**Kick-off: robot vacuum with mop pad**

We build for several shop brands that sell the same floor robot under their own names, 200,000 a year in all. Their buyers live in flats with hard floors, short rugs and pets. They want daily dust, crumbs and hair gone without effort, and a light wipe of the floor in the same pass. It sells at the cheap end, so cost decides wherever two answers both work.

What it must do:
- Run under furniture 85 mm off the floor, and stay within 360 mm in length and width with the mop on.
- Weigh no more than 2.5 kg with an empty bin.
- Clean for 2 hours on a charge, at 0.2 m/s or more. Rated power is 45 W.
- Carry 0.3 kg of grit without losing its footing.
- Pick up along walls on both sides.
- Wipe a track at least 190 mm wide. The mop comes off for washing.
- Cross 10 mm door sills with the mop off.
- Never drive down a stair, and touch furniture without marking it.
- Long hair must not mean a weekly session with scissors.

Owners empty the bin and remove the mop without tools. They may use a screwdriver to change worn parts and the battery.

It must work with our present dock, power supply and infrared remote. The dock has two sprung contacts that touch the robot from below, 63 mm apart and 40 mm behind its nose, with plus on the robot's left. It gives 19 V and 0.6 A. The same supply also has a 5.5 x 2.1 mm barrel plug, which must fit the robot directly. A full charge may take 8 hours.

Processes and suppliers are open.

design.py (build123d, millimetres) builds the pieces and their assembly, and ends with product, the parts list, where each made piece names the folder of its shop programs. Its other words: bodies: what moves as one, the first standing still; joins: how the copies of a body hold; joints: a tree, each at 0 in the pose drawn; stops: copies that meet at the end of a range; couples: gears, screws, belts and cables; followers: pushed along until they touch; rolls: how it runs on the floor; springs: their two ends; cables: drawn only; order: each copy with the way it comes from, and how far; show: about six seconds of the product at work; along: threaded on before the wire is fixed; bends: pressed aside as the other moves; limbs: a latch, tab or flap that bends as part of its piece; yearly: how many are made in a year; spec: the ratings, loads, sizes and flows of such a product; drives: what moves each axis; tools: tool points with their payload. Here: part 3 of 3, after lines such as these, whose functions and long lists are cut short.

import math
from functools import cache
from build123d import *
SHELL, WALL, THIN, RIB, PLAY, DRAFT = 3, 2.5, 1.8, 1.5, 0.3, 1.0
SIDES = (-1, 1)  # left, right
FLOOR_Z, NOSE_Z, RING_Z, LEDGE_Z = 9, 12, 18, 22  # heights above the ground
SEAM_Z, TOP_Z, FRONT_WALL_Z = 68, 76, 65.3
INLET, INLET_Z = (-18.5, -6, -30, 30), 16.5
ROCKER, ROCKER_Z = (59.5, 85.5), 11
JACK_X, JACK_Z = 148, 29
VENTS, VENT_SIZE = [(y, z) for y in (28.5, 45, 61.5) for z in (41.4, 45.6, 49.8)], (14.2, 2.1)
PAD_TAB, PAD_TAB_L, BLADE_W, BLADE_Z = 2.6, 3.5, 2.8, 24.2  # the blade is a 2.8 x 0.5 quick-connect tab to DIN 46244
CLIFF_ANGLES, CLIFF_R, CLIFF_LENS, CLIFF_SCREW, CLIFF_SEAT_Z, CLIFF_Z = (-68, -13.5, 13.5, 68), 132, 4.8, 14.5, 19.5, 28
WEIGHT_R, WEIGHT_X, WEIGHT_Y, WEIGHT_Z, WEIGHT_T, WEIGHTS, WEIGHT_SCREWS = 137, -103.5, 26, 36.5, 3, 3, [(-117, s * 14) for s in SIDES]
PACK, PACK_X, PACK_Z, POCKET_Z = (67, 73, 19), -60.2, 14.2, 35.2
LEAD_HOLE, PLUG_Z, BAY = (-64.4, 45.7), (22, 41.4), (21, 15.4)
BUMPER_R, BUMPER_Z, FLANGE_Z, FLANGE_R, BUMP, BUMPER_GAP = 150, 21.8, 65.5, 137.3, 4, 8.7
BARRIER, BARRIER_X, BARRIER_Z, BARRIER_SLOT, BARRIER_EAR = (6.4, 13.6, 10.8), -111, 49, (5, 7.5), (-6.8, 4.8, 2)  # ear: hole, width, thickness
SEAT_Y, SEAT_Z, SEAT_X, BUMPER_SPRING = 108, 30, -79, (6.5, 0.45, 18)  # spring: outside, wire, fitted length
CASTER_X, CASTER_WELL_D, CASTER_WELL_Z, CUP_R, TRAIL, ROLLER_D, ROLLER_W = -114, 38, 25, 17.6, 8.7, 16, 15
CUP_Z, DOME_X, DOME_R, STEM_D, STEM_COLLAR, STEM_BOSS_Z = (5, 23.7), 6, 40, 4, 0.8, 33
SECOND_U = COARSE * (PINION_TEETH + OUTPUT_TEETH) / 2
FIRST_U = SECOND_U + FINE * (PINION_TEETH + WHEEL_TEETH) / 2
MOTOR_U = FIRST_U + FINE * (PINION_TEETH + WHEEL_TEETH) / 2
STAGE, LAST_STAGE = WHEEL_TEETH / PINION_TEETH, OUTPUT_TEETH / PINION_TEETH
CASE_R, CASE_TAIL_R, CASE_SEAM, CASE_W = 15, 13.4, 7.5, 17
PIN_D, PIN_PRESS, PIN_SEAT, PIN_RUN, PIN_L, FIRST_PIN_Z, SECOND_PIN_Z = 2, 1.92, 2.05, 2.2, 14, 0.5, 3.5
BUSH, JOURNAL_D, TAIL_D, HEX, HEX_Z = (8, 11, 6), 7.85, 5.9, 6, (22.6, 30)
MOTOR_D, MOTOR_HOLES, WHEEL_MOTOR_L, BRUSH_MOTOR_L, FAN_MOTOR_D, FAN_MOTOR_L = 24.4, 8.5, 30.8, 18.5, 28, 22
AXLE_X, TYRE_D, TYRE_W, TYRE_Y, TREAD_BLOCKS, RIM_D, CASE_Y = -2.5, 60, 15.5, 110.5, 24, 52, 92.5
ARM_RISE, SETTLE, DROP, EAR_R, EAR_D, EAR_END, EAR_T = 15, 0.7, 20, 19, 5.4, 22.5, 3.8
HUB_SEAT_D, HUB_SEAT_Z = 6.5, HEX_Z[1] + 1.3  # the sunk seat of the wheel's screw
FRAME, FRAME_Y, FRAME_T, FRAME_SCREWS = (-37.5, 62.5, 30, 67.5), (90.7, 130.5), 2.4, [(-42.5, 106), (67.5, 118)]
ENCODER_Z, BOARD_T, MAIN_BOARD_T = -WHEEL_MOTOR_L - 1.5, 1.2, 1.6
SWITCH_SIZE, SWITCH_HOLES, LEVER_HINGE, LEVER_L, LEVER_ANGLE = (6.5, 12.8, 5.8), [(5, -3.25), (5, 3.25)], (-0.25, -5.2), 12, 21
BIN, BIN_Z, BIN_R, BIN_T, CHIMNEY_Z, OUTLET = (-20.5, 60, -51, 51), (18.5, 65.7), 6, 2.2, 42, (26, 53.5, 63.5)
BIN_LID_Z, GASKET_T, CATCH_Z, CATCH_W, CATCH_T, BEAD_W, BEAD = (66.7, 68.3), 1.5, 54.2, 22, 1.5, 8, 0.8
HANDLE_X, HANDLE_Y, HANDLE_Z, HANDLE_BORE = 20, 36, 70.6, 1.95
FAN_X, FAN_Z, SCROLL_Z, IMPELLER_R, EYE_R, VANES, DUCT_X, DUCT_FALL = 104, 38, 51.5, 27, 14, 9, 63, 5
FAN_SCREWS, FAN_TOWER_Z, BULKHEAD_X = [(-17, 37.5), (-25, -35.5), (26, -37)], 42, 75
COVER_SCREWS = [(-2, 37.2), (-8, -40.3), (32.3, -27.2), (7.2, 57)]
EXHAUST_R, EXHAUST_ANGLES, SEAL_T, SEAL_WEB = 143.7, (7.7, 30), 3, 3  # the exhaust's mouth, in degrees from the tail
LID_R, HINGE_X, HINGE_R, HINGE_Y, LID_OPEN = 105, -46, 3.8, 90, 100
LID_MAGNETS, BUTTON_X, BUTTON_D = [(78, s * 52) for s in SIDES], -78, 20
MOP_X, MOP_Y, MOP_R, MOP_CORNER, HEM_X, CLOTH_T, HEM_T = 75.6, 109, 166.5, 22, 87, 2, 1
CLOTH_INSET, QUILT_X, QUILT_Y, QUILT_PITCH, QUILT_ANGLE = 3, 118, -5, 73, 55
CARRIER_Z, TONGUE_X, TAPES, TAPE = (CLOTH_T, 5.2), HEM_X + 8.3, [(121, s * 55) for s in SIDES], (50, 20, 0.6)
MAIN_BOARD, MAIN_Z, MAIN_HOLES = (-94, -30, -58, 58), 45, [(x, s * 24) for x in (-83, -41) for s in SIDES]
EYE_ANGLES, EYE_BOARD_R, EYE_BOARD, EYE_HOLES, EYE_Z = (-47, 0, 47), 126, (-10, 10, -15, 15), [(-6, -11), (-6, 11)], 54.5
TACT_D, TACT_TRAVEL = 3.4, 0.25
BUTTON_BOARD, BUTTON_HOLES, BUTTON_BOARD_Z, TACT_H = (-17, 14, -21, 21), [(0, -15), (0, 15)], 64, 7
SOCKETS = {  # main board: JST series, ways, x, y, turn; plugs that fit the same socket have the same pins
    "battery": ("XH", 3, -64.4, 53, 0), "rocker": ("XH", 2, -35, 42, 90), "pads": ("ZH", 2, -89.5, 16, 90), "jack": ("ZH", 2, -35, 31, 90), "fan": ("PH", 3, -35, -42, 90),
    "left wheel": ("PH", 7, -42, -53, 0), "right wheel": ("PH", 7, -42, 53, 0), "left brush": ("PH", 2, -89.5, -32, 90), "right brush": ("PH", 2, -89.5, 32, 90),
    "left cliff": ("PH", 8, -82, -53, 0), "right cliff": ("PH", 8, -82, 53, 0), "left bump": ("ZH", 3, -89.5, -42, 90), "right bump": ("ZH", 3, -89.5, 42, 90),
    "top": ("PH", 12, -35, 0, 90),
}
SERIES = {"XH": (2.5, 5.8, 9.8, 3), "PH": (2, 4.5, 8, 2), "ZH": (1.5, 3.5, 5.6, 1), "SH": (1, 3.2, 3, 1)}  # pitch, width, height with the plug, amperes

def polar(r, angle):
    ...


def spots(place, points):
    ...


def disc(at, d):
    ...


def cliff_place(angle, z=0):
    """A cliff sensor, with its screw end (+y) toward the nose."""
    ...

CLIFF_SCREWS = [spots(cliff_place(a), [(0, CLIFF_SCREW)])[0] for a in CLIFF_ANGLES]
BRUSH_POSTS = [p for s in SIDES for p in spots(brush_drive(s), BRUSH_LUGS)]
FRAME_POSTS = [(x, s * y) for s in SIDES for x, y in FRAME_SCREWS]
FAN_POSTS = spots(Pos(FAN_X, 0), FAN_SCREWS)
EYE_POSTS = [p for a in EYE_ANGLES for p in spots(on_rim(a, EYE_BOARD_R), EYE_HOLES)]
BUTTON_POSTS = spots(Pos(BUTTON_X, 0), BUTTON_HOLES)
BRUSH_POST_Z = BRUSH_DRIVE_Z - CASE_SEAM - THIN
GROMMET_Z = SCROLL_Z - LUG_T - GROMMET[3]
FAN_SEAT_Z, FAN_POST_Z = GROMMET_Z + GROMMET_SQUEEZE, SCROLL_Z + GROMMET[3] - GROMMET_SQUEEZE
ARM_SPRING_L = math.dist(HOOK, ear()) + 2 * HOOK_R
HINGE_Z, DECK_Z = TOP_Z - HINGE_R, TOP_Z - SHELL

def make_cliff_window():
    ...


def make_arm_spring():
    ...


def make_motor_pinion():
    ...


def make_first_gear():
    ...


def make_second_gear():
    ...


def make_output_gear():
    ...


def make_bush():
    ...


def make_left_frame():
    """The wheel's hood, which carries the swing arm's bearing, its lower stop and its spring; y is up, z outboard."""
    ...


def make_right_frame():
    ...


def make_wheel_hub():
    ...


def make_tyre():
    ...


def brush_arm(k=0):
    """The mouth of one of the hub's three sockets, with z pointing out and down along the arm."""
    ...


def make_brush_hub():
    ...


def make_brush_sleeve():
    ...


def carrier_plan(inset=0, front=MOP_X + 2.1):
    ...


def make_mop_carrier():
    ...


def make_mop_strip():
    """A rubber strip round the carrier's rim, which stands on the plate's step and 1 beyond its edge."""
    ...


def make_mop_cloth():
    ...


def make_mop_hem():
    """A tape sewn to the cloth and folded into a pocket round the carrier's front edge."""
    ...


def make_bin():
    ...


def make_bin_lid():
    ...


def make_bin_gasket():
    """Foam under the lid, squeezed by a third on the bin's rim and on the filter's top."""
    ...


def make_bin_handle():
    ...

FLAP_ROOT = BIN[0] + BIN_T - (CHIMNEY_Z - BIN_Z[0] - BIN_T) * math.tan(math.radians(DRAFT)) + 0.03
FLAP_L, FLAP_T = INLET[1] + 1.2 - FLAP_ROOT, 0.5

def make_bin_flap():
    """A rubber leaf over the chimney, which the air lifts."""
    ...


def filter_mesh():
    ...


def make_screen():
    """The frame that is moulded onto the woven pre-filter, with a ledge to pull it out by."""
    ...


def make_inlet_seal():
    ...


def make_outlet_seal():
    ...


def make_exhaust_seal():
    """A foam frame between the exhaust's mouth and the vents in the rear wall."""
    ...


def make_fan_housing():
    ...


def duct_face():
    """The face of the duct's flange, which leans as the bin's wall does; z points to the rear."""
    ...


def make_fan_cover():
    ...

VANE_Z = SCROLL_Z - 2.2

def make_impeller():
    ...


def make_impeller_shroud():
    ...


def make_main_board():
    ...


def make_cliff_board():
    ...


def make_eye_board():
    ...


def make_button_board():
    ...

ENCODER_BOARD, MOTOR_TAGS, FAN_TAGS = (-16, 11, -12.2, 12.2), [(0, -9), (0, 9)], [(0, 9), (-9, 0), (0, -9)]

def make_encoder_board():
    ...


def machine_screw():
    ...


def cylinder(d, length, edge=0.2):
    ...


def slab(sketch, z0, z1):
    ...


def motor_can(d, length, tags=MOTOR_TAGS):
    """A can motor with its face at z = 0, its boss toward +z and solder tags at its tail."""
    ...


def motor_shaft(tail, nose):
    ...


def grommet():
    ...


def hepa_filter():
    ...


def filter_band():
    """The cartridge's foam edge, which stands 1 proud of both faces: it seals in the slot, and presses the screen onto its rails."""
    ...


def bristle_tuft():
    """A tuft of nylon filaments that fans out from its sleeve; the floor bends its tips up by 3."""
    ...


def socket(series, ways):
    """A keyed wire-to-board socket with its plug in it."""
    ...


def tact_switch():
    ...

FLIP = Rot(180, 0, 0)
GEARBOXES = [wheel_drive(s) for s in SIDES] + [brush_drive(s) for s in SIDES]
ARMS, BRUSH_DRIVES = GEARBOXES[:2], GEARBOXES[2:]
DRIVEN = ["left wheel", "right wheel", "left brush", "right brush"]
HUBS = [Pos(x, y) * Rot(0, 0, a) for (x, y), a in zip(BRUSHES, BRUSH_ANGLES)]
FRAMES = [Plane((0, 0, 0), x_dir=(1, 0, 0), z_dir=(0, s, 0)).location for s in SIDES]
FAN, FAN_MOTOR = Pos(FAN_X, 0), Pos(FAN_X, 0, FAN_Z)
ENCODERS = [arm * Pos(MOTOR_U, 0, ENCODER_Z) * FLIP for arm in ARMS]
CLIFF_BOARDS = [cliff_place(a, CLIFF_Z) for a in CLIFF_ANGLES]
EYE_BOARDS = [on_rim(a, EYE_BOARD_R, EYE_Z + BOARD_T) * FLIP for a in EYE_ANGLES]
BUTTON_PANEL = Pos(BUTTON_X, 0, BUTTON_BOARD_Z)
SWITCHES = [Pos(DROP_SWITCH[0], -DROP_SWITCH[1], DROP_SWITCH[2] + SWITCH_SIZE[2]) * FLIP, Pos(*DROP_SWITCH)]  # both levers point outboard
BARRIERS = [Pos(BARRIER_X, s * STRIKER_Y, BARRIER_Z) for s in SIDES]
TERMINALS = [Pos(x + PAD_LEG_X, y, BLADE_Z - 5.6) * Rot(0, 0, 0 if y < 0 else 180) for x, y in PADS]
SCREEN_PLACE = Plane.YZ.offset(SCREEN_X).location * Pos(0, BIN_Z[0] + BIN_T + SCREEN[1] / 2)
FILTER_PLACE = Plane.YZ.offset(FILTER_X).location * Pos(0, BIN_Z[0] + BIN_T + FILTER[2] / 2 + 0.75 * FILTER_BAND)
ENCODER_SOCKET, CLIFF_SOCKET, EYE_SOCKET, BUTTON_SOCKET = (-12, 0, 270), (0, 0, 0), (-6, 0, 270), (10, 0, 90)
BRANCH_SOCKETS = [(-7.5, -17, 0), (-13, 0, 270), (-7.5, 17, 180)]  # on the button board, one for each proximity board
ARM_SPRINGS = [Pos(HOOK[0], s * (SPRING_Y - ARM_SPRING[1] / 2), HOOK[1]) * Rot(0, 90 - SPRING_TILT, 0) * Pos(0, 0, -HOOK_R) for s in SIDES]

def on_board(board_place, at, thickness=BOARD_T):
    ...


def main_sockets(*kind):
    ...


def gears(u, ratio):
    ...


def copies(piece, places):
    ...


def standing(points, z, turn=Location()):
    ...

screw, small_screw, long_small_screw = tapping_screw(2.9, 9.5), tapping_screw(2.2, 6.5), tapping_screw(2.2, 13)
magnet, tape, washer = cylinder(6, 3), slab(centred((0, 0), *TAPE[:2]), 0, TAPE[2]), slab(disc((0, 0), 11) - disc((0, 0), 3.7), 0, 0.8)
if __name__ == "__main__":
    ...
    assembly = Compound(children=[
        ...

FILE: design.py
        *copies(motor_can(MOTOR_D, BRUSH_MOTOR_L), [box * Pos(MOTOR_U, 0) for box in BRUSH_DRIVES]),  # Brush motor
        *copies(motor_shaft(BRUSH_MOTOR_L, 6.8), gears(MOTOR_U, 0)[2:]),  # Brush motor shaft
        *copies(machine_screw(), [face * Pos(0, s * MOTOR_HOLES, THIN) for face in gears(MOTOR_U, 0) + [FAN_MOTOR] for s in SIDES]),  # Motor screw
        *copies(make_motor_pinion(), gears(MOTOR_U, -LAST_STAGE * STAGE**2)),  # Motor pinion
        *copies(make_first_gear(), gears(FIRST_U, LAST_STAGE * STAGE)),  # First gear
        *copies(make_second_gear(), gears(SECOND_U, -LAST_STAGE)),  # Second gear
        *copies(make_output_gear(), gears(0, 1)),  # Output gear
        *copies(cylinder(PIN_D, PIN_L), [box * Pos(u, 0, z) for box in GEARBOXES for u, z in ((FIRST_U, FIRST_PIN_Z), (SECOND_U, SECOND_PIN_Z))]),  # Gear pin
        *copies(make_bush(), [box * Pos(0, 0, CASE_W - THIN) for box in GEARBOXES]),  # Bush
        *copies(make_encoder_board(), ENCODERS),  # Encoder board
        *copies(slab(disc((0, 0), 12) - disc((0, 0), PIN_D - 0.04), 2.9, 4.9), ENCODERS),  # Encoder magnet
        *copies(make_wheel_hub(), ARMS),  # Wheel hub
        *copies(make_tyre(), ARMS),  # Tyre
        *copies(screw, [box * Pos(0, 0, HUB_SEAT_Z if box in ARMS else HEX_Z[1] + 2) for box in GEARBOXES]),  # Hub screw
        FRAMES[0] * make_left_frame(),  # Left wheel frame-1
        FRAMES[1] * make_right_frame(),  # Right wheel frame-1
        *copies(washer, [arm * Pos(MOTOR_U, 0, FRAME_Y[1] - CASE_Y + PLAY) for arm in ARMS]),  # Pivot washer
        *copies(screw, [arm * Pos(MOTOR_U, 0, FRAME_Y[1] - CASE_Y + PLAY + 0.8) for arm in ARMS]),  # Pivot screw
        *copies(make_arm_spring(), ARM_SPRINGS),  # Arm spring
        *copies(screw, standing(FRAME_POSTS, FRAME[2] + WALL)),  # Frame screw
        *copies(screw, standing(BRUSH_POSTS, BRUSH_POST_Z + 2 * THIN)),  # Brush drive screw
        *copies(make_brush_hub(), HUBS),  # Brush hub
        *copies(make_brush_sleeve(), [hub * brush_arm(k) for hub in HUBS for k in range(3)]),  # Brush sleeve
        *copies(bristle_tuft(), [hub * brush_arm(k) for hub in HUBS for k in range(3)]),  # Bristle tuft
        FAN * make_fan_housing(),  # Fan housing-1
        FAN * make_fan_cover(),  # Fan cover-1
        FAN_MOTOR * motor_can(FAN_MOTOR_D, FAN_MOTOR_L, FAN_TAGS),  # Fan motor-1
        FAN_MOTOR * motor_shaft(FAN_MOTOR_L, 9.6),  # Fan motor shaft-1
        FAN * make_impeller(),  # Impeller-1
        FAN * Pos(0, 0, VANE_Z) * make_impeller_shroud(),  # Impeller shroud-1
        *copies(small_screw, standing(spots(FAN, COVER_SCREWS), OUTLET[1] + 0.6)),  # Fan cover screw
        *copies(grommet(), standing(FAN_POSTS, GROMMET_Z)),  # Fan cushion
        *copies(washer, standing(FAN_POSTS, FAN_POST_Z)),  # Fan washer
        *copies(screw, standing(FAN_POSTS, FAN_POST_Z + 0.8)),  # Fan screw
        Location() * make_exhaust_seal(),  # Exhaust seal-1
        Pos((INLET[0] + INLET[1]) / 2, 0, INLET_Z) * make_inlet_seal(),  # Inlet seal-1
        FAN * duct_face() * Pos(0, 0, -SEAL_T) * make_outlet_seal(),  # Outlet seal-1
        Location() * make_bin(),  # Bin-1
        Location() * make_bin_lid(),  # Bin lid-1
        Pos(0, 0, BIN_LID_Z[0] - GASKET_T) * make_bin_gasket(),  # Bin gasket-1
        Pos(HANDLE_X, 0, HANDLE_Z) * make_bin_handle(),  # Bin handle-1
        *copies(cylinder(PIN_D, 10), [Pos(HANDLE_X, s * (HANDLE_Y + 4.6), HANDLE_Z) * Rot(s * 90, 0, 0) for s in SIDES]),  # Handle pin
        Pos(FLAP_ROOT, 0, CHIMNEY_Z) * make_bin_flap(),  # Bin flap-1
        SCREEN_PLACE * make_screen(),  # Filter screen-1
        SCREEN_PLACE * filter_mesh(),  # Filter mesh-1
        FILTER_PLACE * hepa_filter(),  # HEPA filter-1
        FILTER_PLACE * filter_band(),  # Filter seal-1
        Location() * make_mop_carrier(),  # Mop carrier-1
        Location() * make_mop_strip(),  # Mop strip-1
        Location() * make_mop_cloth(),  # Mop cloth-1
        Location() * make_mop_hem(),  # Mop hem-1
        *copies(tape, standing(TAPES, CLOTH_T)),  # Loop tape
        *copies(tape, standing(TAPES, CLOTH_T + TAPE[2])),  # Hook tape
        Pos(0, 0, MAIN_Z) * make_main_board(),  # Main board-1
        *copies(make_cliff_window(), [cliff_place(a, CLIFF_SEAT_Z) * Rot(0, 0, turn) for a in CLIFF_ANGLES for turn in (0, 180)]),  # Cliff window
        *copies(make_cliff_board(), CLIFF_BOARDS),  # Cliff board
        *copies(make_eye_board(), EYE_BOARDS),  # Proximity board
        BUTTON_PANEL * make_button_board(),  # Button board-1
        BUTTON_PANEL * Pos(0, 0, BOARD_T) * tact_switch(),  # Tact switch-1
        BUTTON_PANEL * Pos(0, 0, BOARD_T) * slab(disc((0, 0), TACT_D), 2 + TACT_TRAVEL, TACT_H),  # Tact plunger-1
        *copies(small_screw, standing(MAIN_HOLES, MAIN_Z + MAIN_BOARD_T) + standing(CLIFF_SCREWS, CLIFF_Z + BOARD_T) + standing(EYE_POSTS, EYE_Z, FLIP) + standing(BUTTON_POSTS, BUTTON_BOARD_Z, FLIP)),  # Board screw
        *main_sockets("XH", 2),  # Socket XH2
        *main_sockets("XH", 3),  # Socket XH3
        *main_sockets("PH", 2),  # Socket PH2
        *main_sockets("PH", 3),  # Socket PH3
        *main_sockets("PH", 7),  # Socket PH7
        *main_sockets("PH", 8),  # Socket PH8
        *main_sockets("PH", 12),  # Socket PH12
        *main_sockets("ZH", 2),  # Socket ZH2
        *main_sockets("ZH", 3),  # Socket ZH3
        *copies(socket("SH", 4), [on_board(b, CLIFF_SOCKET) for b in CLIFF_BOARDS]),  # Cliff socket
        *copies(socket("SH", 5), [on_board(b, EYE_SOCKET) for b in EYE_BOARDS]),  # Sensor socket
        *copies(socket("SH", 5), [on_board(BUTTON_PANEL, at) for at in BRANCH_SOCKETS]),  # Branch socket
        on_board(BUTTON_PANEL, BUTTON_SOCKET) * socket("SH", 12),  # Button socket-1
        *copies(socket("SH", 5), [on_board(b, ENCODER_SOCKET) for b in ENCODERS]),  # Encoder socket
    ])


# The product

UP, DOWN, FRONT, REAR = [0, 0, 1], [0, 0, -1], [-1, 0, 0], [1, 0, 0]
BLACK, GLOSS = "#141414 plastic", "#0a0a0a plastic"


def made(name, material, finish=BLACK, **more):
    return {name: {"folder": name.lower().replace(" ", "_"), "material": material, "finish": finish, **more}}


def bought(what, *names, **more):
    return {name: {"bought": what, **more} for name in names}


def numbered(name, first, last=None):
    return [f"{name}-{k}" for k in range(first, (last or first) + 1)]


def point(place, x=0, y=0, z=0):
    return [round(v, 3) for v in (place * Pos(x, y, z)).position]


def heading(place, x=0, y=0, z=1):
    return [round(a - b, 4) for a, b in zip((place * Pos(x, y, z)).position, place.position)]


def put(parts, way, travel=40):
    return {"put": [parts] if isinstance(parts, str) else parts, "from": way, "travel": travel}


def group(name, first, *steps):
    return {"group": name, "steps": [{"put": [first]}, *steps]}


def socket_of(name):
    series, ways, *_ = SOCKETS[name]
    return f"Socket {series}{ways}-{[n for n, s in SOCKETS.items() if s[:2] == (series, ways)].index(name) + 1}"


MOTOR_THREADS = [{"male": False, "d": 3, "pitch": 0.5, "from": [0, s * MOTOR_HOLES, 0], "to": [0, s * MOTOR_HOLES, -4]} for s in SIDES]
WHEEL_MOTOR = "brushed DC motor RF-370, 12 V 1.3 W, 5600 rpm unloaded, knurled 2 mm shaft with tail"
BRUSH_MOTOR = "brushed DC motor, 310 size, 12 V 0.8 W, 9000 rpm unloaded, knurled 2 mm shaft"
SUCTION_MOTOR = "brushless DC fan motor with built-in driver, 14.4 V 14 W, 14000 rpm, knurled 2 mm shaft"
MICROSWITCH, VELCRO = "subminiature microswitch with hinge lever, D2F-L pattern, 12.8 x 5.8 x 6.5, 30 V 1 A", "hook-and-loop tape 20 x 50"
HEPA = "pleated HEPA filter cartridge 66 x 40 x 8, with a 3 mm foam edge band"

pieces = {
    **made("Chassis", "ABS"), **made("Top shell", "ABS"), **made("Lid", "ABS", GLOSS), **made("Button", "PC", "#6a6e72 plastic"), **made("Battery door", "ABS"),
    **made("Battery pad", "foam", "dark grey foam"), **made("Charging pad", "brass C260", "nickel", set=True), **made("Counterweight", "mild steel S235", "zinc steel"),
    **made("Scraper lip", "TPE", "black rubber"), **made("Scraper facing", "stainless steel 304", "polished stainless steel"),
    **made("Bumper", "ABS"), **made("Bumper window", "PC", "#1c0d12 plastic"), **made("Bumper strip", "rubber NBR", "black rubber"), **made("Tail strip", "rubber NBR", "black rubber"), **made("Mop strip", "rubber NBR", "black rubber"), **made("Bumper retainer", "ABS"),
    **made("Bumper spring", "spring steel", "steel"), **made("Arm spring", "spring steel", "steel"),
    **made("Caster cup", "ABS"), **made("Caster stem", "cold-heading steel C10C", "zinc steel"), **made("Caster roller", "PA6", "#232323 plastic"),
    **made("Arm cover", "acetal (POM)", GLOSS), **made("Arm case", "acetal (POM)", GLOSS), **made("Brush gear cover", "acetal (POM)"), **made("Brush gear case", "acetal (POM)"),
    **made("Motor pinion", "acetal (POM)", "white plastic"), **made("First gear", "PA6", "#e6dfc8 plastic"), **made("Second gear", "acetal (POM)", "white plastic"),
    **made("Output gear", "PA6", "#e6dfc8 plastic"), **made("Bush", "sintered bronze", "bronze"),
    **made("Wheel hub", "ABS"), **made("Tyre", "TPE", "#262626 rubber"), **made("Left wheel frame", "ABS"), **made("Right wheel frame", "ABS"),
    **made("Brush hub", "PA6", "#1c1c1c plastic"), **made("Brush sleeve", "TPE", "black rubber"),
    **made("Fan housing", "ABS"), **made("Fan cover", "ABS"), **made("Impeller", "ABS", "grey plastic"), **made("Impeller shroud", "ABS", "grey plastic"),
    **made("Exhaust seal", "foam", "dark grey foam"), **made("Inlet seal", "foam", "dark grey foam"), **made("Outlet seal", "foam", "dark grey foam"),
    **made("Bin", "PC", "clear"), **made("Bin lid", "PC", "clear"), **made("Bin handle", "ABS", "grey plastic"), **made("Bin flap", "rubber NBR", "black rubber"),
    **made("Filter screen", "PP", "light grey plastic"), **made("Bin gasket", "foam", "dark grey foam"),
    **made("Mop carrier", "ABS"), **made("Mop cloth", "fabric", "#2f6fb0 fabric"), **made("Mop hem", "fabric", "#262230 fabric"), **made("Cliff window", "PC", "#3a3a3e plastic"),
    **{name: part for b in ("Main board", "Cliff board", "Proximity board", "Button board", "Encoder board") for name, part in made(b, "FR4", "green").items()},
    **bought("TAPPING 2.9x9.5", "Shell screw", "Hub screw", "Pivot screw", "Frame screw", "Brush drive screw", "Fan screw", finish="blackened steel"),
    **bought("TAPPING 2.2x6.5", "Door screw", "Retainer screw", "Board screw", "Barrier screw", "Fan cover screw", finish="blackened steel"),
    **bought("TAPPING 2.2x13", "Case screw", finish="blackened steel"), **bought("TAPPING 2x12", "Switch screw", finish="blackened steel"), **bought("TAPPING 2.2x6.5", "Scraper screw", finish="stainless steel"),
    **bought("TAPPING 2.9x16", "Weight screw"), **bought("ISO7045 M3x5", "Motor screw"), **bought("DIN6799 3.2", "Caster clip"),
    **bought("large washer 3.7 x 11 x 0.8, ISO 7093", "Pivot washer", "Fan washer", finish="zinc steel", material="mild steel S235", grams=0.5),
    **bought("ISO2338 2x14", "Gear pin"), **bought("ISO2338 2x12", "Lid pin"), **bought("ISO2338 2x22", "Roller pin"),
    **bought("solid pin 2 x 10, knurled over half its length", "Handle pin", finish="steel", material="stainless steel 303", grams=0.25),
    **bought("rubber grommet, 6 bore, for a 9 hole in 2 sheet", "Fan cushion", finish="black rubber", material="rubber EPDM", grams=0.5),
    **bought("crimped flag receptacle for a 2.8 x 0.5 quick-connect tab", "Pad terminal", finish="brass", material="brass C260", grams=0.25),
    **bought("slotted light barrier, 5 mm slot, with a fixing ear and three leads, infrared LED 20 mA and phototransistor", "Light barrier", finish=BLACK, material="PC", grams=1),
    **bought("MAGNET 6x3", "Magnet"), **bought("JACK 5.5x2.1", "Charging socket"), **bought("ISO4035 M8x1", "Socket nut"),
    **bought("snap-in rocker switch 21 x 15, 6 A, for a 19 x 13 cut-out", "Rocker switch", finish=BLACK, material="PA6", grams=4),
    **bought("Li-ion battery pack 4S 18650, 14.4 V 2600 mAh, with protection board and thermistor", "Battery", finish="blue plastic", grams=200),
    **bought("snap-in panel socket with plug, keyed, 3 ways, 3 A", "Battery plug", finish=BLACK, material="PA6", grams=1.2),
    **bought(WHEEL_MOTOR, "Wheel motor", finish="zinc steel", grams=51, threads=MOTOR_THREADS), **bought(WHEEL_MOTOR, "Wheel motor shaft", finish="steel"),
    **bought(BRUSH_MOTOR, "Brush motor", finish="zinc steel", grams=23, threads=MOTOR_THREADS), **bought(BRUSH_MOTOR, "Brush motor shaft", finish="steel"),
    **bought(SUCTION_MOTOR, "Fan motor", finish="zinc steel", grams=58, threads=MOTOR_THREADS), **bought(SUCTION_MOTOR, "Fan motor shaft", finish="steel"),
    **bought(MICROSWITCH, "Microswitch", finish=BLACK, material="PBT-GF30", grams=0.6), **bought(MICROSWITCH, "Microswitch lever", finish="stainless steel", material="stainless spring steel 301", grams=0.1),
    **bought("bonded ferrite encoder magnet 12 x 2, 8 poles", "Encoder magnet", finish="dark grey plastic", grams=0.8),
    **bought("tuft of nylon bristles, 0.2 filaments", "Bristle tuft", finish="#d4d4d4 plastic", material="PA6", grams=0.4, flexible=True),
    **bought(HEPA, "HEPA filter", finish="white plastic", grams=8), **bought(HEPA, "Filter seal", finish="dark grey foam", material="foam", grams=0.7),
    **bought("woven nylon filter mesh 65 x 40, 0.25 mm openings", "Filter mesh", finish="light grey fabric", material="fabric", grams=0.2),
    **bought(VELCRO, "Loop tape", "Hook tape", finish="black fabric", material="fabric", grams=0.3),
    **bought("tact switch 6 x 6 x 7, 12 V 50 mA", "Tact switch", "Tact plunger", finish=BLACK, grams=0.15),
    **{f"Socket {series}{n}": {"bought": f"JST {series} socket with plug, {n} ways, {SERIES[series][3]} A", "finish": "white plastic", "grams": 0.2 * n} for series, n, *_ in SOCKETS.values()},
    **{name: {"bought": f"JST SH {entry}-entry socket with plug, {n} ways, 1 A", "finish": "white plastic", "grams": 0.2}
       for name, entry, n in (("Cliff socket", "top", 4), ("Sensor socket", "side", 5), ("Branch socket", "side", 5), ("Button socket", "side", 12), ("Encoder socket", "side", 5))},
}

bodies = {
    "body": ["Chassis-1"],
    "bumper": ["Bumper-1", "Bumper window-1", "Bumper strip-1", "Bumper retainer-1", *numbered("Retainer screw", 1, 5)],
    "caster": ["Caster cup-1", "Caster stem-1", "Caster clip-1", "Roller pin-1"], "roller": ["Caster roller-1"],
    "fan": ["Fan motor shaft-1", "Impeller-1", "Impeller shroud-1"],
    "lid": ["Lid-1", "Magnet-1", "Magnet-2"], "button": ["Button-1", "Tact plunger-1"],
    "bin": ["Bin-1", "Bin lid-1", "Bin gasket-1", "Bin flap-1", "Filter screen-1", "Filter mesh-1", "HEPA filter-1", "Filter seal-1"], "handle": ["Bin handle-1", "Handle pin-1", "Handle pin-2"],
}
joints = [
    # a knock on one side also turns the bumper a little, and cuts that side's beam first
    {"name": "bumper", "type": "slide", "on": "body", "moves": "bumper", "at": [-BUMPER_R, 0, SEAT_Z], "axis": REAR, "range": [0, BUMP]},
    {"name": "caster", "type": "hinge", "on": "body", "moves": "caster", "at": [CASTER_X, 0, STEM_BOSS_Z - 4], "axis": UP},
    {"name": "roller", "type": "hinge", "on": "caster", "moves": "roller", "at": [CASTER_X + TRAIL, 0, ROLLER_D / 2], "axis": [0, -1, 0]},
    {"name": "fan", "type": "hinge", "on": "body", "moves": "fan", "at": [FAN_X, 0, FAN_Z], "axis": UP},
    {"name": "button", "type": "slide", "on": "body", "moves": "button", "at": [BUTTON_X, 0, BUTTON_BOARD_Z + BOARD_T + 3], "axis": DOWN, "range": [0, TACT_TRAVEL]},
    # a hand moves the lid; magnets keep it shut and its weight keeps it open past the upright
    {"name": "lid", "type": "hinge", "on": "body", "moves": "lid", "at": [HINGE_X, 0, HINGE_Z], "axis": [0, -1, 0], "range": [0, LID_OPEN], "holds_by": "hand"},
    # a hand lifts the bin; the shut lid keeps it down on its seal
    {"name": "bin", "type": "slide", "on": "body", "moves": "bin", "at": [HANDLE_X, 0, BIN_Z[0]], "axis": UP, "range": [0, 70], "after": {"lid": LID_OPEN}, "comes_out": True, "holds_by": "hand"},
    {"name": "handle", "type": "hinge", "on": "bin", "moves": "handle", "at": [HANDLE_X, 0, HANDLE_Z], "axis": [0, 1, 0], "range": [0, 180], "after": {"lid": LID_OPEN}},
]
stops = [
    {"joint": "bumper", "at": 0, "between": ["Bumper-1", "Chassis-1"]}, {"joint": "bumper", "at": BUMP, "between": ["Bumper retainer-1", "Chassis-1"]},
    {"joint": "lid", "at": 0, "between": ["Lid-1", "Top shell-1"]}, {"joint": "lid", "at": LID_OPEN, "between": ["Lid-1", "Top shell-1"]},
    {"joint": "bin", "at": 0, "between": ["Bin-1", "Chassis-1"]}, *[{"joint": "handle", "at": at, "between": ["Bin handle-1", "Bin lid-1"]} for at in (0, 180)],
]

joins = [
    *[[f"Charging pad-{k}", "Chassis-1", "crimp"] for k in (1, 2)],  # four tabs are bent over
    *[[f"Pad terminal-{k}", f"Charging pad-{k}", "press"] for k in (1, 2)], ["Filter screen-1", "Filter mesh-1", "overmould"],
    ["Rocker switch-1", "Chassis-1", "snap"], ["Battery plug-1", "Chassis-1", "snap"], ["Roller pin-1", "Caster cup-1", "snap"], ["Bin lid-1", "Bin-1", "snap"],
    ["Bumper window-1", "Bumper-1", "glue"], ["Bumper strip-1", "Bumper-1", "glue"], ["Tail strip-1", "Chassis-1", "glue"], ["Mop strip-1", "Mop carrier-1", "glue"], ["Bin flap-1", "Bin-1", "glue"],
    *[[foam, seat, "glue"] for foam, seat in (("Battery pad-1", "Chassis-1"), ("Inlet seal-1", "Chassis-1"), ("Outlet seal-1", "Fan cover-1"), ("Exhaust seal-1", "Fan housing-1"), ("Bin gasket-1", "Bin lid-1"))],
    ["Caster stem-1", "Caster cup-1", "press"], ["Impeller-1", "Fan motor shaft-1", "press"],
    ["Impeller shroud-1", "Impeller-1", "weld"],  # by ultrasound; the ridges that melt are left off the vanes
    ["Button-1", "Tact plunger-1", "press"],  # a light push fit: it is the flange under the deck that keeps the cap in
    ["Mop hem-1", "Mop cloth-1", "sew"], ["Tact switch-1", "Button board-1", "solder"],
    *[[f"Magnet-{k}", seat, "glue"] for k, seat in enumerate(["Lid-1"] * 2 + ["Top shell-1"] * 2 + ["Chassis-1"] * 4 + ["Mop carrier-1"] * 4, 1)],
    # the mop pulls off its magnets, the cloth off its tapes, and the bin's lid lifts once its catches are pulled aside
    *[[f"Magnet-{k}", f"Magnet-{k + 4}", "magnet"] for k in range(5, 9)],
    *[j for k in (1, 2) for j in ([f"Loop tape-{k}", "Mop cloth-1", "sew"], [f"Hook tape-{k}", "Mop carrier-1", "glue"])],
    *[j for k in (1, 2) for j in ([f"Lid pin-{k}", "Top shell-1", "snap"], [f"Handle pin-{k}", "Bin handle-1", "press"])],
    *[[f"Cliff window-{k}", "Chassis-1", "glue"] for k in range(1, 9)], *[[f"Cliff socket-{k}", f"Cliff board-{k}", "solder"] for k in range(1, 5)],
    *[j for k in range(1, 4) for j in ([f"Sensor socket-{k}", f"Proximity board-{k}", "solder"], [f"Branch socket-{k}", "Button board-1", "solder"])], ["Button socket-1", "Button board-1", "solder"],
    *[[socket_of(name), "Main board-1", "solder"] for name in SOCKETS],
    *[j for k in range(1, 7) for j in ([f"Brush sleeve-{k}", f"Brush hub-{(k + 2) // 3}", "press"], [f"Brush sleeve-{k}", f"Bristle tuft-{k}", "overmould"])],
]
couples, drives, followers, springs, modules = [], [], [], [], []

for k, (name, box) in enumerate(zip(DRIVEN, GEARBOXES), 1):
    side, wheel, n = name.split()[0], k < 3, (k - 1) % 2 + 1
    cover, case, motor = (f"{p}-{n}" for p in (("Arm cover", "Arm case", "Wheel motor") if wheel else ("Brush gear cover", "Brush gear case", "Brush motor")))
    shaft, carrier = motor.replace("-", " shaft-"), f"{side} arm" if wheel else "body"
    pins, motor_screws = numbered("Gear pin", 2 * k - 1, 2 * k), numbered("Motor screw", 2 * k - 1, 2 * k)
    case_screws = numbered("Case screw", 4 * k - 3, 4 * k) if wheel else numbered("Case screw", k + 6)
    train = [(name, 0, f"Output gear-{k}"), (f"{name} second gear", SECOND_U, f"Second gear-{k}"), (f"{name} first gear", FIRST_U, f"First gear-{k}"), (f"{name} rotor", MOTOR_U, f"Motor pinion-{k}")]
    out, back = heading(box), heading(box, z=-1)
    if wheel:
        bodies[carrier] = [cover, case, motor, f"Bush-{k}", *pins, *motor_screws, *case_screws, *(f"{p}-{k}" for p in ("Encoder board", "Encoder socket", "Pivot washer", "Pivot screw"))]
        joints.append({"name": carrier, "type": "hinge", "on": "body", "moves": carrier, "at": point(box, MOTOR_U, 0, 26), "axis": [0, -1, 0], "range": [-SETTLE, DROP], "lifted": True})
    for body, u, gear in train:
        bodies[body] = [gear]
        joints.append({"name": body, "type": "hinge", "on": carrier, "moves": body, "at": point(box, u, 0, CASE_SEAM), "axis": [0, -1, 0] if wheel else UP})
    couples += [{"follows": b[0], "drive": a[0], "ratio": -ratio, "between": [b[2], a[2]]} for a, b, ratio in zip(train, train[1:], (LAST_STAGE, STAGE, STAGE))]
    bodies[f"{name} rotor"] += [shaft] + [f"Encoder magnet-{k}"] * wheel
    bodies[name] += [f"Hub screw-{k}"] + ([f"Wheel hub-{n}", f"Tyre-{n}"] if wheel else [f"Brush hub-{n}", *numbered("Brush sleeve", 3 * n - 2, 3 * n), *numbered("Bristle tuft", 3 * n - 2, 3 * n)])
    joins += [[f"Motor pinion-{k}", shaft, "press"], [f"Bush-{k}", case, "press"]]
    # the motor's torque and speed at its best efficiency, through 60.8 : 1 at 73 per cent; the peak is at the current limit
    drives.append({"joint": name, "by": [motor, shaft], **(dict(rated=0.11, peak=0.39, speed=480) if wheel else dict(rated=0.04, peak=0.15, speed=760))})
    steps = [put([motor, shaft], back), put(motor_screws, out), put(f"Motor pinion-{k}", out), put(pins, out), put(f"First gear-{k}", out), put(f"Second gear-{k}", out),
             put(f"Output gear-{k}", out), group(f"{name} case", case, put(f"Bush-{k}", back)), put(f"@{name} case", out), put(case_screws, back)]
    if wheel:
        frame, s = f"{side.capitalize()} wheel frame-1", SIDES[k - 1]
        joins += [[f"Tyre-{k}", f"Wheel hub-{k}", "overmould"], [f"Encoder board-{k}", motor, "solder"], [f"Encoder socket-{k}", f"Encoder board-{k}", "solder"], [f"Encoder magnet-{k}", shaft, "press"]]
        stops += [{"joint": carrier, "at": -SETTLE, "between": [cover, "Top shell-1"]}, {"joint": carrier, "at": DROP, "between": [case, frame]}]
        springs += [{"copy": f"Arm spring-{k}", "from": ["body", point(ARM_SPRINGS[k - 1])], "to": [carrier, point(ARM_SPRINGS[k - 1], z=ARM_SPRING_L)]},
                    {"copy": f"Bumper spring-{k}", "from": ["body", [SEAT_X, s * SEAT_Y, SEAT_Z]], "to": ["bumper", [SEAT_X - BUMPER_SPRING[2], s * SEAT_Y, SEAT_Z]]}]
        steps += [group(f"{name} encoder", f"Encoder board-{k}", put(f"Encoder socket-{k}", back)), put(f"@{name} encoder", back), put(f"Encoder magnet-{k}", back),
                  put(f"Arm spring-{k}", out),  # its rear hook goes on before the wheel; the front one is stretched onto the prong once the frame is on
                  group(f"{name} with tyre", f"Wheel hub-{k}", put(f"Tyre-{k}", out)),  # the tyre is shot round the hub in its mould
                  put(f"@{name} with tyre", out), put(f"Hub screw-{k}", out),
                  put(frame, out, 60), put(f"Pivot washer-{k}", out), put(f"Pivot screw-{k}", out)]
    modules.append(group(f"{name} drive", cover, *steps))

for k, name in enumerate(("left drop switch", "right drop switch"), 1):
    bodies[name] = [f"Microswitch lever-{k}"]
    joints.append({"name": name, "type": "hinge", "on": "body", "moves": name, "at": point(SWITCHES[k - 1], *LEVER_HINGE, SWITCH_SIZE[2] / 2), "axis": heading(SWITCHES[k - 1], z=-1), "range": [0, LEVER_ANGLE + 0.3]})
    followers.append({"joint": name, "between": [f"Microswitch lever-{k}", f"Arm case-{k}"], "toward": -1})


def switch(k):
    return [f"Microswitch-{k}", f"Microswitch lever-{k}"]


def brush_group(n):
    arms = [(3 * n - 2 + k, HUBS[n - 1] * brush_arm(k)) for k in range(3)]
    # each sleeve is shot round its tuft in its mould
    steps = [step for k, arm in arms for step in (group(f"arm {k}", f"Bristle tuft-{k}", put(f"Brush sleeve-{k}", heading(arm, z=-1), 20)), put(f"@arm {k}", heading(arm, -1, 0, 0), 20))]
    return group(f"brush {n}", f"Brush hub-{n}", *steps)


def board_group(board_copy, parts, way):
    return group(board_copy.lower(), board_copy, put(parts, way, 15))


order = [
    {"put": ["Chassis-1"]},
    put(numbered("Charging pad", 1, 2), DOWN), put("Rocker switch-1", DOWN), put("Battery plug-1", DOWN), put("Charging socket-1", REAR), put("Socket nut-1", FRONT, 12),
    put(numbered("Pad terminal", 1, 2), UP, 60), put(numbered("Magnet", 5, 8), DOWN), put("Inlet seal-1", UP, 60),
    put("Scraper lip-1", DOWN), put("Scraper facing-1", DOWN), put(numbered("Scraper screw", 1, 5), DOWN),
    put(numbered("Cliff window", 1, 8), UP, 60),
    *[step for k in range(1, 5) for step in (board_group(f"Cliff board-{k}", [f"Cliff socket-{k}"], UP), put(f"@cliff board-{k}", UP, 60))], put(numbered("Board screw", 5, 8), UP, 60),
    put(switch(1), UP, 60), put(switch(2), UP, 60), put(numbered("Switch screw", 1, 4), UP, 60),
    group("caster", "Caster cup-1", put("Caster stem-1", UP), group("roller", "Caster roller-1", put("Roller pin-1", [0, 1, 0])), put("@roller", DOWN)),
    put("@caster", DOWN), put("Caster clip-1", FRONT, 8),
    *[put(plate, UP) for plate in numbered("Counterweight", 1, WEIGHTS)], put(numbered("Weight screw", 1, 2), UP),
    *modules, *[put(f"@{name} drive", UP, 80) for name in DRIVEN], put(numbered("Frame screw", 1, 4), UP, 60), put(numbered("Brush drive screw", 1, 6), UP, 60),
    put(numbered("Light barrier", 1, 2), UP), put(numbered("Barrier screw", 1, 2), UP),
    group("fan", "Fan housing-1", put(["Fan motor-1", "Fan motor shaft-1"], DOWN), put(numbered("Motor screw", 9, 10), UP),
          group("impeller", "Impeller-1", put("Impeller shroud-1", UP)), put("@impeller", UP),
          *[put(f"Fan cushion-{k}", [round(v / math.hypot(*at), 4) for v in (*at, 0)], 15) for k, at in enumerate(FAN_SCREWS, 1)],
          group("duct", "Fan cover-1", put("Outlet seal-1", FRONT)), put("@duct", UP), put(numbered("Fan cover screw", 1, 4), UP), put("Exhaust seal-1", REAR, 15)),
    put("@fan", UP, 70), put(numbered("Fan washer", 1, 3), UP), put(numbered("Fan screw", 1, 3), UP),
    board_group("Main board-1", [socket_of(name) for name in SOCKETS], UP), put("@main board-1", UP), put(numbered("Board screw", 1, 4), UP),
    group("bumper", "Bumper-1", put("Bumper window-1", FRONT), put("Bumper strip-1", FRONT), put(numbered("Bumper spring", 1, 2), REAR, 20)),
    put("@bumper", UP, 60), put("Bumper retainer-1", DOWN), put(numbered("Retainer screw", 1, 5), DOWN), put("Tail strip-1", REAR),
    group("top", "Top shell-1", put(["Magnet-3", "Magnet-4"], UP),
          group("key", "Button board-1", put(["Tact switch-1", "Tact plunger-1"], UP), put(["Button socket-1", *numbered("Branch socket", 1, 3)], UP), put("Button-1", UP)), put("@key", DOWN),
          *[step for k in range(1, 4) for step in (board_group(f"Proximity board-{k}", [f"Sensor socket-{k}"], DOWN), put(f"@proximity board-{k}", DOWN))],
          put(numbered("Board screw", 9, 16), DOWN)),
    # the ribbon is plugged in while the shell is held 150 above its seat, and folds as the shell comes down
    put("@top", UP, 70), put(numbered("Shell screw", 1, 6), DOWN, 70),
    put("Battery pad-1", DOWN), put("Battery-1", DOWN), put("Battery door-1", DOWN), put(numbered("Door screw", 1, 2), DOWN),
    brush_group(1), put("@brush 1", DOWN), brush_group(2), put("@brush 2", DOWN), put(numbered("Hub screw", 3, 4), DOWN),
    group("bin", "Bin-1", put("Bin flap-1", UP), put(["HEPA filter-1", "Filter seal-1"], UP, 60),
          group("screen", "Filter mesh-1", put("Filter screen-1", REAR, 15)), put("@screen", UP, 60),  # the frame is shot onto the mesh in its mould
          group("bin lid", "Bin lid-1", put("Bin gasket-1", DOWN), put("Bin handle-1", UP), put("Handle pin-1", [0, -1, 0], 20), put("Handle pin-2", [0, 1, 0], 20)), put("@bin lid", UP)),
    put("@bin", UP, 70),
    group("lid", "Lid-1", put(["Magnet-1", "Magnet-2"], DOWN), put("Lid pin-1", [0, -1, 0], 20), put("Lid pin-2", [0, 1, 0], 20)), put("@lid", UP),
    # the hook tapes are stuck to the carrier first, and the cloth is pressed onto them once its hem is on
    group("mop", "Mop carrier-1", put(numbered("Magnet", 9, 12), UP), put("Mop strip-1", UP),
          group("cloth", "Mop cloth-1", put("Mop hem-1", UP), *[put([f"Loop tape-{k}", f"Hook tape-{k}"], UP) for k in (1, 2)]), put("@cloth", FRONT, 110)),
    put("@mop", DOWN),
]


def lead(d, colour, *corners, bend=None, aside=(0, 0)):
    """A wire on straight runs between corners, which it rounds with bends of 3.3 diameters; aside: its place in a bundle."""
    points = [Vector(c) for c in corners]
    ways = [(b - a).normalized() for a, b in zip(points, points[1:])]
    shift = Plane((0, 0, 0), z_dir=ways[0]).from_local_coords(Vector(aside))
    through = [(points[0] + shift, ways[0])]
    for corner, a, b in zip(points[1:], ways, ways[1:]):
        leg = (bend or 3.3 * d) * math.tan(math.radians(a.get_angle(b)) / 2)
        through.append((corner - a * leg + shift, a))
        shift = shift.rotate(Axis((0, 0, 0), a.cross(b)), a.get_angle(b))
        through.append((corner + b * leg + shift, b))
    through.append((points[-1] + shift, ways[-1]))
    return {"d": d, "finish": f"{colour} plastic", "through": [["body", [round(v, 2) for v in at], [round(v, 3) for v in way]] for at, way in through]}


def bundle(count, d, bend, *corners):
    """Wires that run side by side from one plug to another."""
    r = 0.52 * d / math.sin(math.pi / count)
    return [lead(d, colour, *corners, bend=bend, aside=polar(r, 360 * k / count)) for k, colour in enumerate(("red", "black", "yellow", "white", "green")[:count])]


def plug(name, pin, z):
    """A pin of a plug on the main board, and the corner above it at the height z."""
    series, ways, x, y, turn = SOCKETS[name]
    pitch, _, height, _ = SERIES[series]
    dx, dy = polar(pitch * (pin - (ways + 1) / 2), turn)
    return (x + dx, y + dy, MAIN_Z + MAIN_BOARD_T + height), (x + dx, y + dy, z)


def terminal(place, tip, run):
    """The corner before a terminal and the terminal, which stands tip high on its place."""
    return point(place, z=tip + run), point(place, z=tip)


def mouth(place, run):
    """The corner before a side-entry socket, and its mouth."""
    _, width, height, _ = SERIES["SH"]
    return point(place, 0, -width / 2 - run, height / 2), point(place, 0, -width / 2, height / 2)


# Rails
#   PACK, VBAT  14.4 V from the battery, 3 A at most, behind a fuse; battery wires with the thermistor's, through a plug behind the door
#   VRUN        VBAT behind the rocker, which cuts every drive; rocker wires
#   +3V3        3.3 V 0.3 A from the AP63203 converter, for the STM32F030 and all sensors
#   EMIT        +3V3 behind a MOSFET, 0.25 A in short pulses, for all infrared emitters; each receiver is read lit and dark, and only the difference counts
#   VCHARGE     19 V 0.6 A from the dock's pads or the socket, through a diode each; pad and socket wires. It feeds the BQ24650, which charges
#               VBAT by itself, with the rocker on or off: precharge, 0.53 A, 16.8 V, end of charge, and a stop if the pack's thermistor is out of range
# Loads and inputs
#   wheel motors       a DRV8871 each on VRUN, pulsed down to 12 V and limited to 0.53 A; two wires of each wheel's bundle, which ends on the encoder board
#   encoders           timer inputs PULSE; the other three wires of that bundle. Pins 1 to 5 of the wheel plug go to pins 1, 5, 2, 3 and 4 of the encoder's
#   brush motors       an AO3400 each on VRUN, pulsed down to 12 V and cut off at 0.3 A, which a shunt measures; brush wires
#   fan                own driver on VRUN, 1 A, held to 10 W by FAN_PWM; three fan wires: red is VRUN, black GND, yellow FAN_PWM
#   drop switches      inputs DROP; two wires each in the wheel plugs
#   light barriers     EMIT, and inputs BUMP; three wires each
#   cliff boards       EMIT, and analogue inputs CLIFF; four wires each. No difference between lit and dark counts as a drop
#   proximity boards   EMIT, and inputs ECHO and REMOTE; five wires each to the button board
#   button board       input KEY and output LAMP; a ribbon of twelve wires, 190 long, which is the top shell's only lead
cables = []
LANE_Z, SOCKET_TOP = FLOOR_Z + SHELL + 1, SERIES["SH"][2]
x, y = LEAD_HOLE
cables += bundle(3, 1.3, 5, *plug("battery", 2, 62), (x, 64, 62), (x, 64, PLUG_Z[1] - 2), (x, y + 5.85, PLUG_Z[1] - 2))
# The pack's lead is 95 long and lies folded beside it: the pack comes out first, and then a hand reaches its plug.
lane, low, high = PACK[1] / 2 + 1.6, PACK_Z + 2, PACK_Z + 15.8
cables += bundle(3, 1.3, 5, (x, y + 1, PLUG_Z[0]), (x, y + 1, low), (x + 6, lane, low), (-36, lane, low), (-36, lane, high), (-82, lane, high), (-89, lane - 4, high))
for k in range(3):
    tag = point(FAN_MOTOR, *FAN_TAGS[k], -FAN_MOTOR_L - 2.3)
    lane, x = -64 - 1.5 * k, 66 + 1.6 * k
    cables.append(lead(1.2, ("yellow", "black", "red")[k], *plug("fan", 3 - k, 59), (-26 - 1.6 * k, -46 - 2 * k, 59), (-24 - 1.6 * k, lane, 59), (-10 - 1.6 * k, lane, 59), (-10 - 1.6 * k, lane, LANE_Z), (x, lane, LANE_Z),
                       (x, tag[1], tag[2]), (tag[0] - 0.5, *tag[1:])))
for k, colour in enumerate(("red", "black")):
    lane, x = 64 + 1.5 * k, 66 + 1.6 * k
    cables.append(lead(1, colour, *plug("jack", k + 1, 59), (-26 - 1.6 * k, 32 + 2 * k, 59), (-26 - 1.6 * k, lane, 59), (-10 - 1.6 * k, lane, 59), (-10 - 1.6 * k, lane, LANE_Z), (x, lane, LANE_Z),
                       (x, 28 + 1.6 * k, LANE_Z), (118 + k, 19 + 1.6 * k, JACK_Z), (125 + 2 * k, 3 * k - 1.5, JACK_Z), (JACK_X - 13, 3 * k - 1.5, JACK_Z)))
    lane, x = 68 + 1.8 * k, ROCKER[0] + 3.5 - 7 * k
    cables.append(lead(1.5, "red", *plug("rocker", k + 1, 61.5), (-29.6 - 1.8 * k, 46 + 4 * k, 61.5), (-29.6 - 1.8 * k, lane, 61.5), (-14 - 1.8 * k, lane, 61.5), (-14 - 1.8 * k, lane, LANE_Z), (x - 13, lane, LANE_Z),
                       (x, lane + 5, 26), (x, ROCKER[1] - 2.4, 26)))
    x, y, z = barrel = point(TERMINALS[1 - k], 0, BLADE_W / 2 + 4.2, 4)
    down = SOCKETS["pads"][3] + 2 - 4 * k
    corners = [(x, down, z)] if y > 0 else [(x, down, 41), (x, -19, 41), (x, -19, z)]
    cables.append(lead(1, ("black", "red")[k], *plug("pads", 2 - k, 57), (x, down, 57), *corners, barrel))
for n, (side, s) in enumerate(zip(("left", "right"), SIDES)):
    encoder = mouth(on_board(ENCODERS[n], ENCODER_SOCKET), 34)
    for wire in bundle(5, 0.9, 7.5, *plug(f"{side} wheel", 3, 64), (-30, s * 59.5, 64), (encoder[0][0], s * 59.5, 64), *encoder):
        wire["through"][-2:] = [[f"{side} arm", *wire["through"][-1][1:]]]  # a free loop to the swing arm
        cables.append(wire)
    cables += bundle(4, 0.8, 5.2, *plug(f"{side} cliff", 2.5, 63), (-83, s * 25.5, 63), *terminal(on_board(CLIFF_BOARDS[1 + n], CLIFF_SOCKET), SOCKET_TOP, 30.8))
    cables += bundle(4, 0.8, 5.2, *plug(f"{side} cliff", 6.5, 63), (-76, s * 69, 63), (-49, s * 70, 63), *terminal(on_board(CLIFF_BOARDS[3 * n], CLIFF_SOCKET), SOCKET_TOP, 14))
    x, y, z = barrier = point(BARRIERS[n], BARRIER[0] / 2, 0, 1.5)
    cables += bundle(3, 0.8, 3.4, *plug(f"{side} bump", 2, 58.5), (x + 11, y, 58.5), (x + 11, y, z), barrier)
    # Both brush motors stand alike in their gearboxes, with red on the same tag. The left plug has its leads exchanged, so that the brushes turn against each other.
    tags = [point(BRUSH_DRIVES[n], MOTOR_U + u, v, -BRUSH_MOTOR_L - 3.2) for u, v in MOTOR_TAGS]
    for k, (colour, pin) in enumerate(zip(("red", "black"), (1, 2)[::s])):
        z = 65.6 + 2 * pin
        cables.append(lead(1.2, colour, *plug(f"{side} brush", pin, z), (*tags[k][:2], z), tags[k]))
        lane, x, tag = s * (72 + 1.3 * k), 72.6 - 1.3 * k, point(SWITCHES[n], SWITCH_SIZE[0] + 3, -5 * k, SWITCH_SIZE[2] / 2)
        cables.append(lead(1, "blue", *plug(f"{side} wheel", 7 - k, 58.2), (-36 - 2 * k, lane, 58.2), (-18 - 1.3 * k, lane, 58.2), (-18 - 1.3 * k, lane, LANE_Z), (58, lane, LANE_Z), (x, lane, tag[2] - 4), (x, *tag[1:]), tag))
for at, eye in zip(BRANCH_SOCKETS, EYE_BOARDS):
    (run, start), (corner, end) = mouth(on_board(BUTTON_PANEL, at), 26), mouth(on_board(eye, EYE_SOCKET), 12)
    cables += bundle(5, 0.8, 4.5, start, *([run] if at[1] else []), (*corner[:2], start[2]), corner, end)
for pin in range(1, 13):  # the ribbon lies in three folds between the main board and the button board
    top, corner = plug("top", pin, 57.6)
    x, _, z = point(on_board(BUTTON_PANEL, BUTTON_SOCKET), 0, -SERIES["SH"][1] / 2, SOCKET_TOP / 2)
    y = top[1] / 2
    cables.append(lead(0.8, "white", top, corner, (-41, top[1], 57.6), (-50, 1.8 * y, 53), (-92, y, 53), (-100, y, 53), (-100, y, 59.6), (-26.5, y, 59.6), (-26.5, y, 65), (-54, y, 65), (-61, y, z), (x, y, z)))


def thread(d, colour, edges, z):
    """A seam of the mop, along edges of its plan."""
    stations = [(edges[0], 0)] + [(edge, f) for edge in edges for f in (0.5, 1)]
    return {"d": d, "finish": f"{colour} fabric", "through": [["body", [round((e @ f).X, 2), round((e @ f).Y, 2), z], [round(v, 3) for v in e % f]] for e, f in stations]}


quilting = [Edge.make_line(*(Vector(QUILT_X, QUILT_Y + k * QUILT_PITCH) + Vector(polar(r, s * QUILT_ANGLE)) for r in (-150, 150))) for s in SIDES for k in range(-2, 3)]
border = Wire(carrier_plan(CLOTH_INSET - 1, HEM_X).outer_wire().edges().filter_by(lambda edge: edge.center().X > HEM_X + 2))
cables += [thread(0.4, "#d8d8dc", [Edge.make_line((x, 1 - MOP_Y), (x, MOP_Y - 1))], CLOTH_T - 0.2) for x in (MOP_X + 2.8, HEM_X - 1)]  # the hem's seams
cables += [thread(CLOTH_T, "#86b0cf", border.order_edges(), CLOTH_T / 2)]  # the overlocked edge
cables += [thread(0.3, "#7fa3c9", [line], 0.05) for line in (Compound(quilting) & carrier_plan(CLOTH_INSET + 1, HEM_X + 0.5)).edges() if line.length > 15]

product = {
    "name": "Robot vacuum with mop pad",
    "yearly": 200000,
    "pieces": pieces, "bodies": bodies, "joins": joins, "joints": joints, "stops": stops, "couples": couples, "followers": followers, "springs": springs,
    "drives": drives + [{"joint": "fan", "by": ["Fan motor-1", "Fan motor shaft-1"], "rated": 0.007, "peak": 0.02, "speed": 84000}],
    "tools": [{"on": "Bin-1", "at": [HANDLE_X, 0, CHIMNEY_Z], "payload_kg": 0.3}],  # a bin full of grit
    # both wheels drive, and the difference of their speeds steers
    "rolls": {"along": FRONT, "wheels": [["left wheel", "Tyre-1"], ["right wheel", "Tyre-2"], ["roller", "Caster roller-1"]], "driven_by": "left wheel"},
    "limbs": [{"name": "flap", "of": "Bin flap-1", "box": [[2, -35, -1], [20, 35, 1.5]], "at": [FLAP_ROOT + 2, 0, CHIMNEY_Z + FLAP_T / 2], "axis": [0, -1, 0], "range": [0, 60]}],
    "bends": [["Bristle tuft-3", "Tyre-1"]],  # a dropped wheel, a wall or the floor presses any of the six tufts aside
    "cables": cables,
    "order": order,
    "show": [
        {"move": {"button": TACT_TRAVEL}, "seconds": 0.2},
        {"move": {"button": 0, "left wheel": 480, "right wheel": 480, "left brush": -1080, "right brush": 1080, "fan": 3600, "flap": 50}, "seconds": 2.4, "steady": True},
        {"move": {"bumper": BUMP}, "seconds": 0.3},
        {"move": {"bumper": 0, "left wheel": 300, "right wheel": 300, "caster": 180, "left brush": -1440, "right brush": 1440, "fan": 5400, "flap": 0}, "seconds": 1},
        {"move": {"lid": LID_OPEN}, "seconds": 0.9}, {"move": {"handle": 90}, "seconds": 0.5}, {"move": {"bin": 60}, "seconds": 0.9},
    ],
    "spec": {"size": [None, None, TOP_Z], "grams": 2100, "volts": 14.4, "watts": 45, "run_hours": 2,
             "flows": [{"of": "air", "in": [(INLET[0] + INLET[1]) / 2, 0, INLET_Z - 1], "out": [141, *VENTS[4]], "open": {"flap": 50}}]},
}
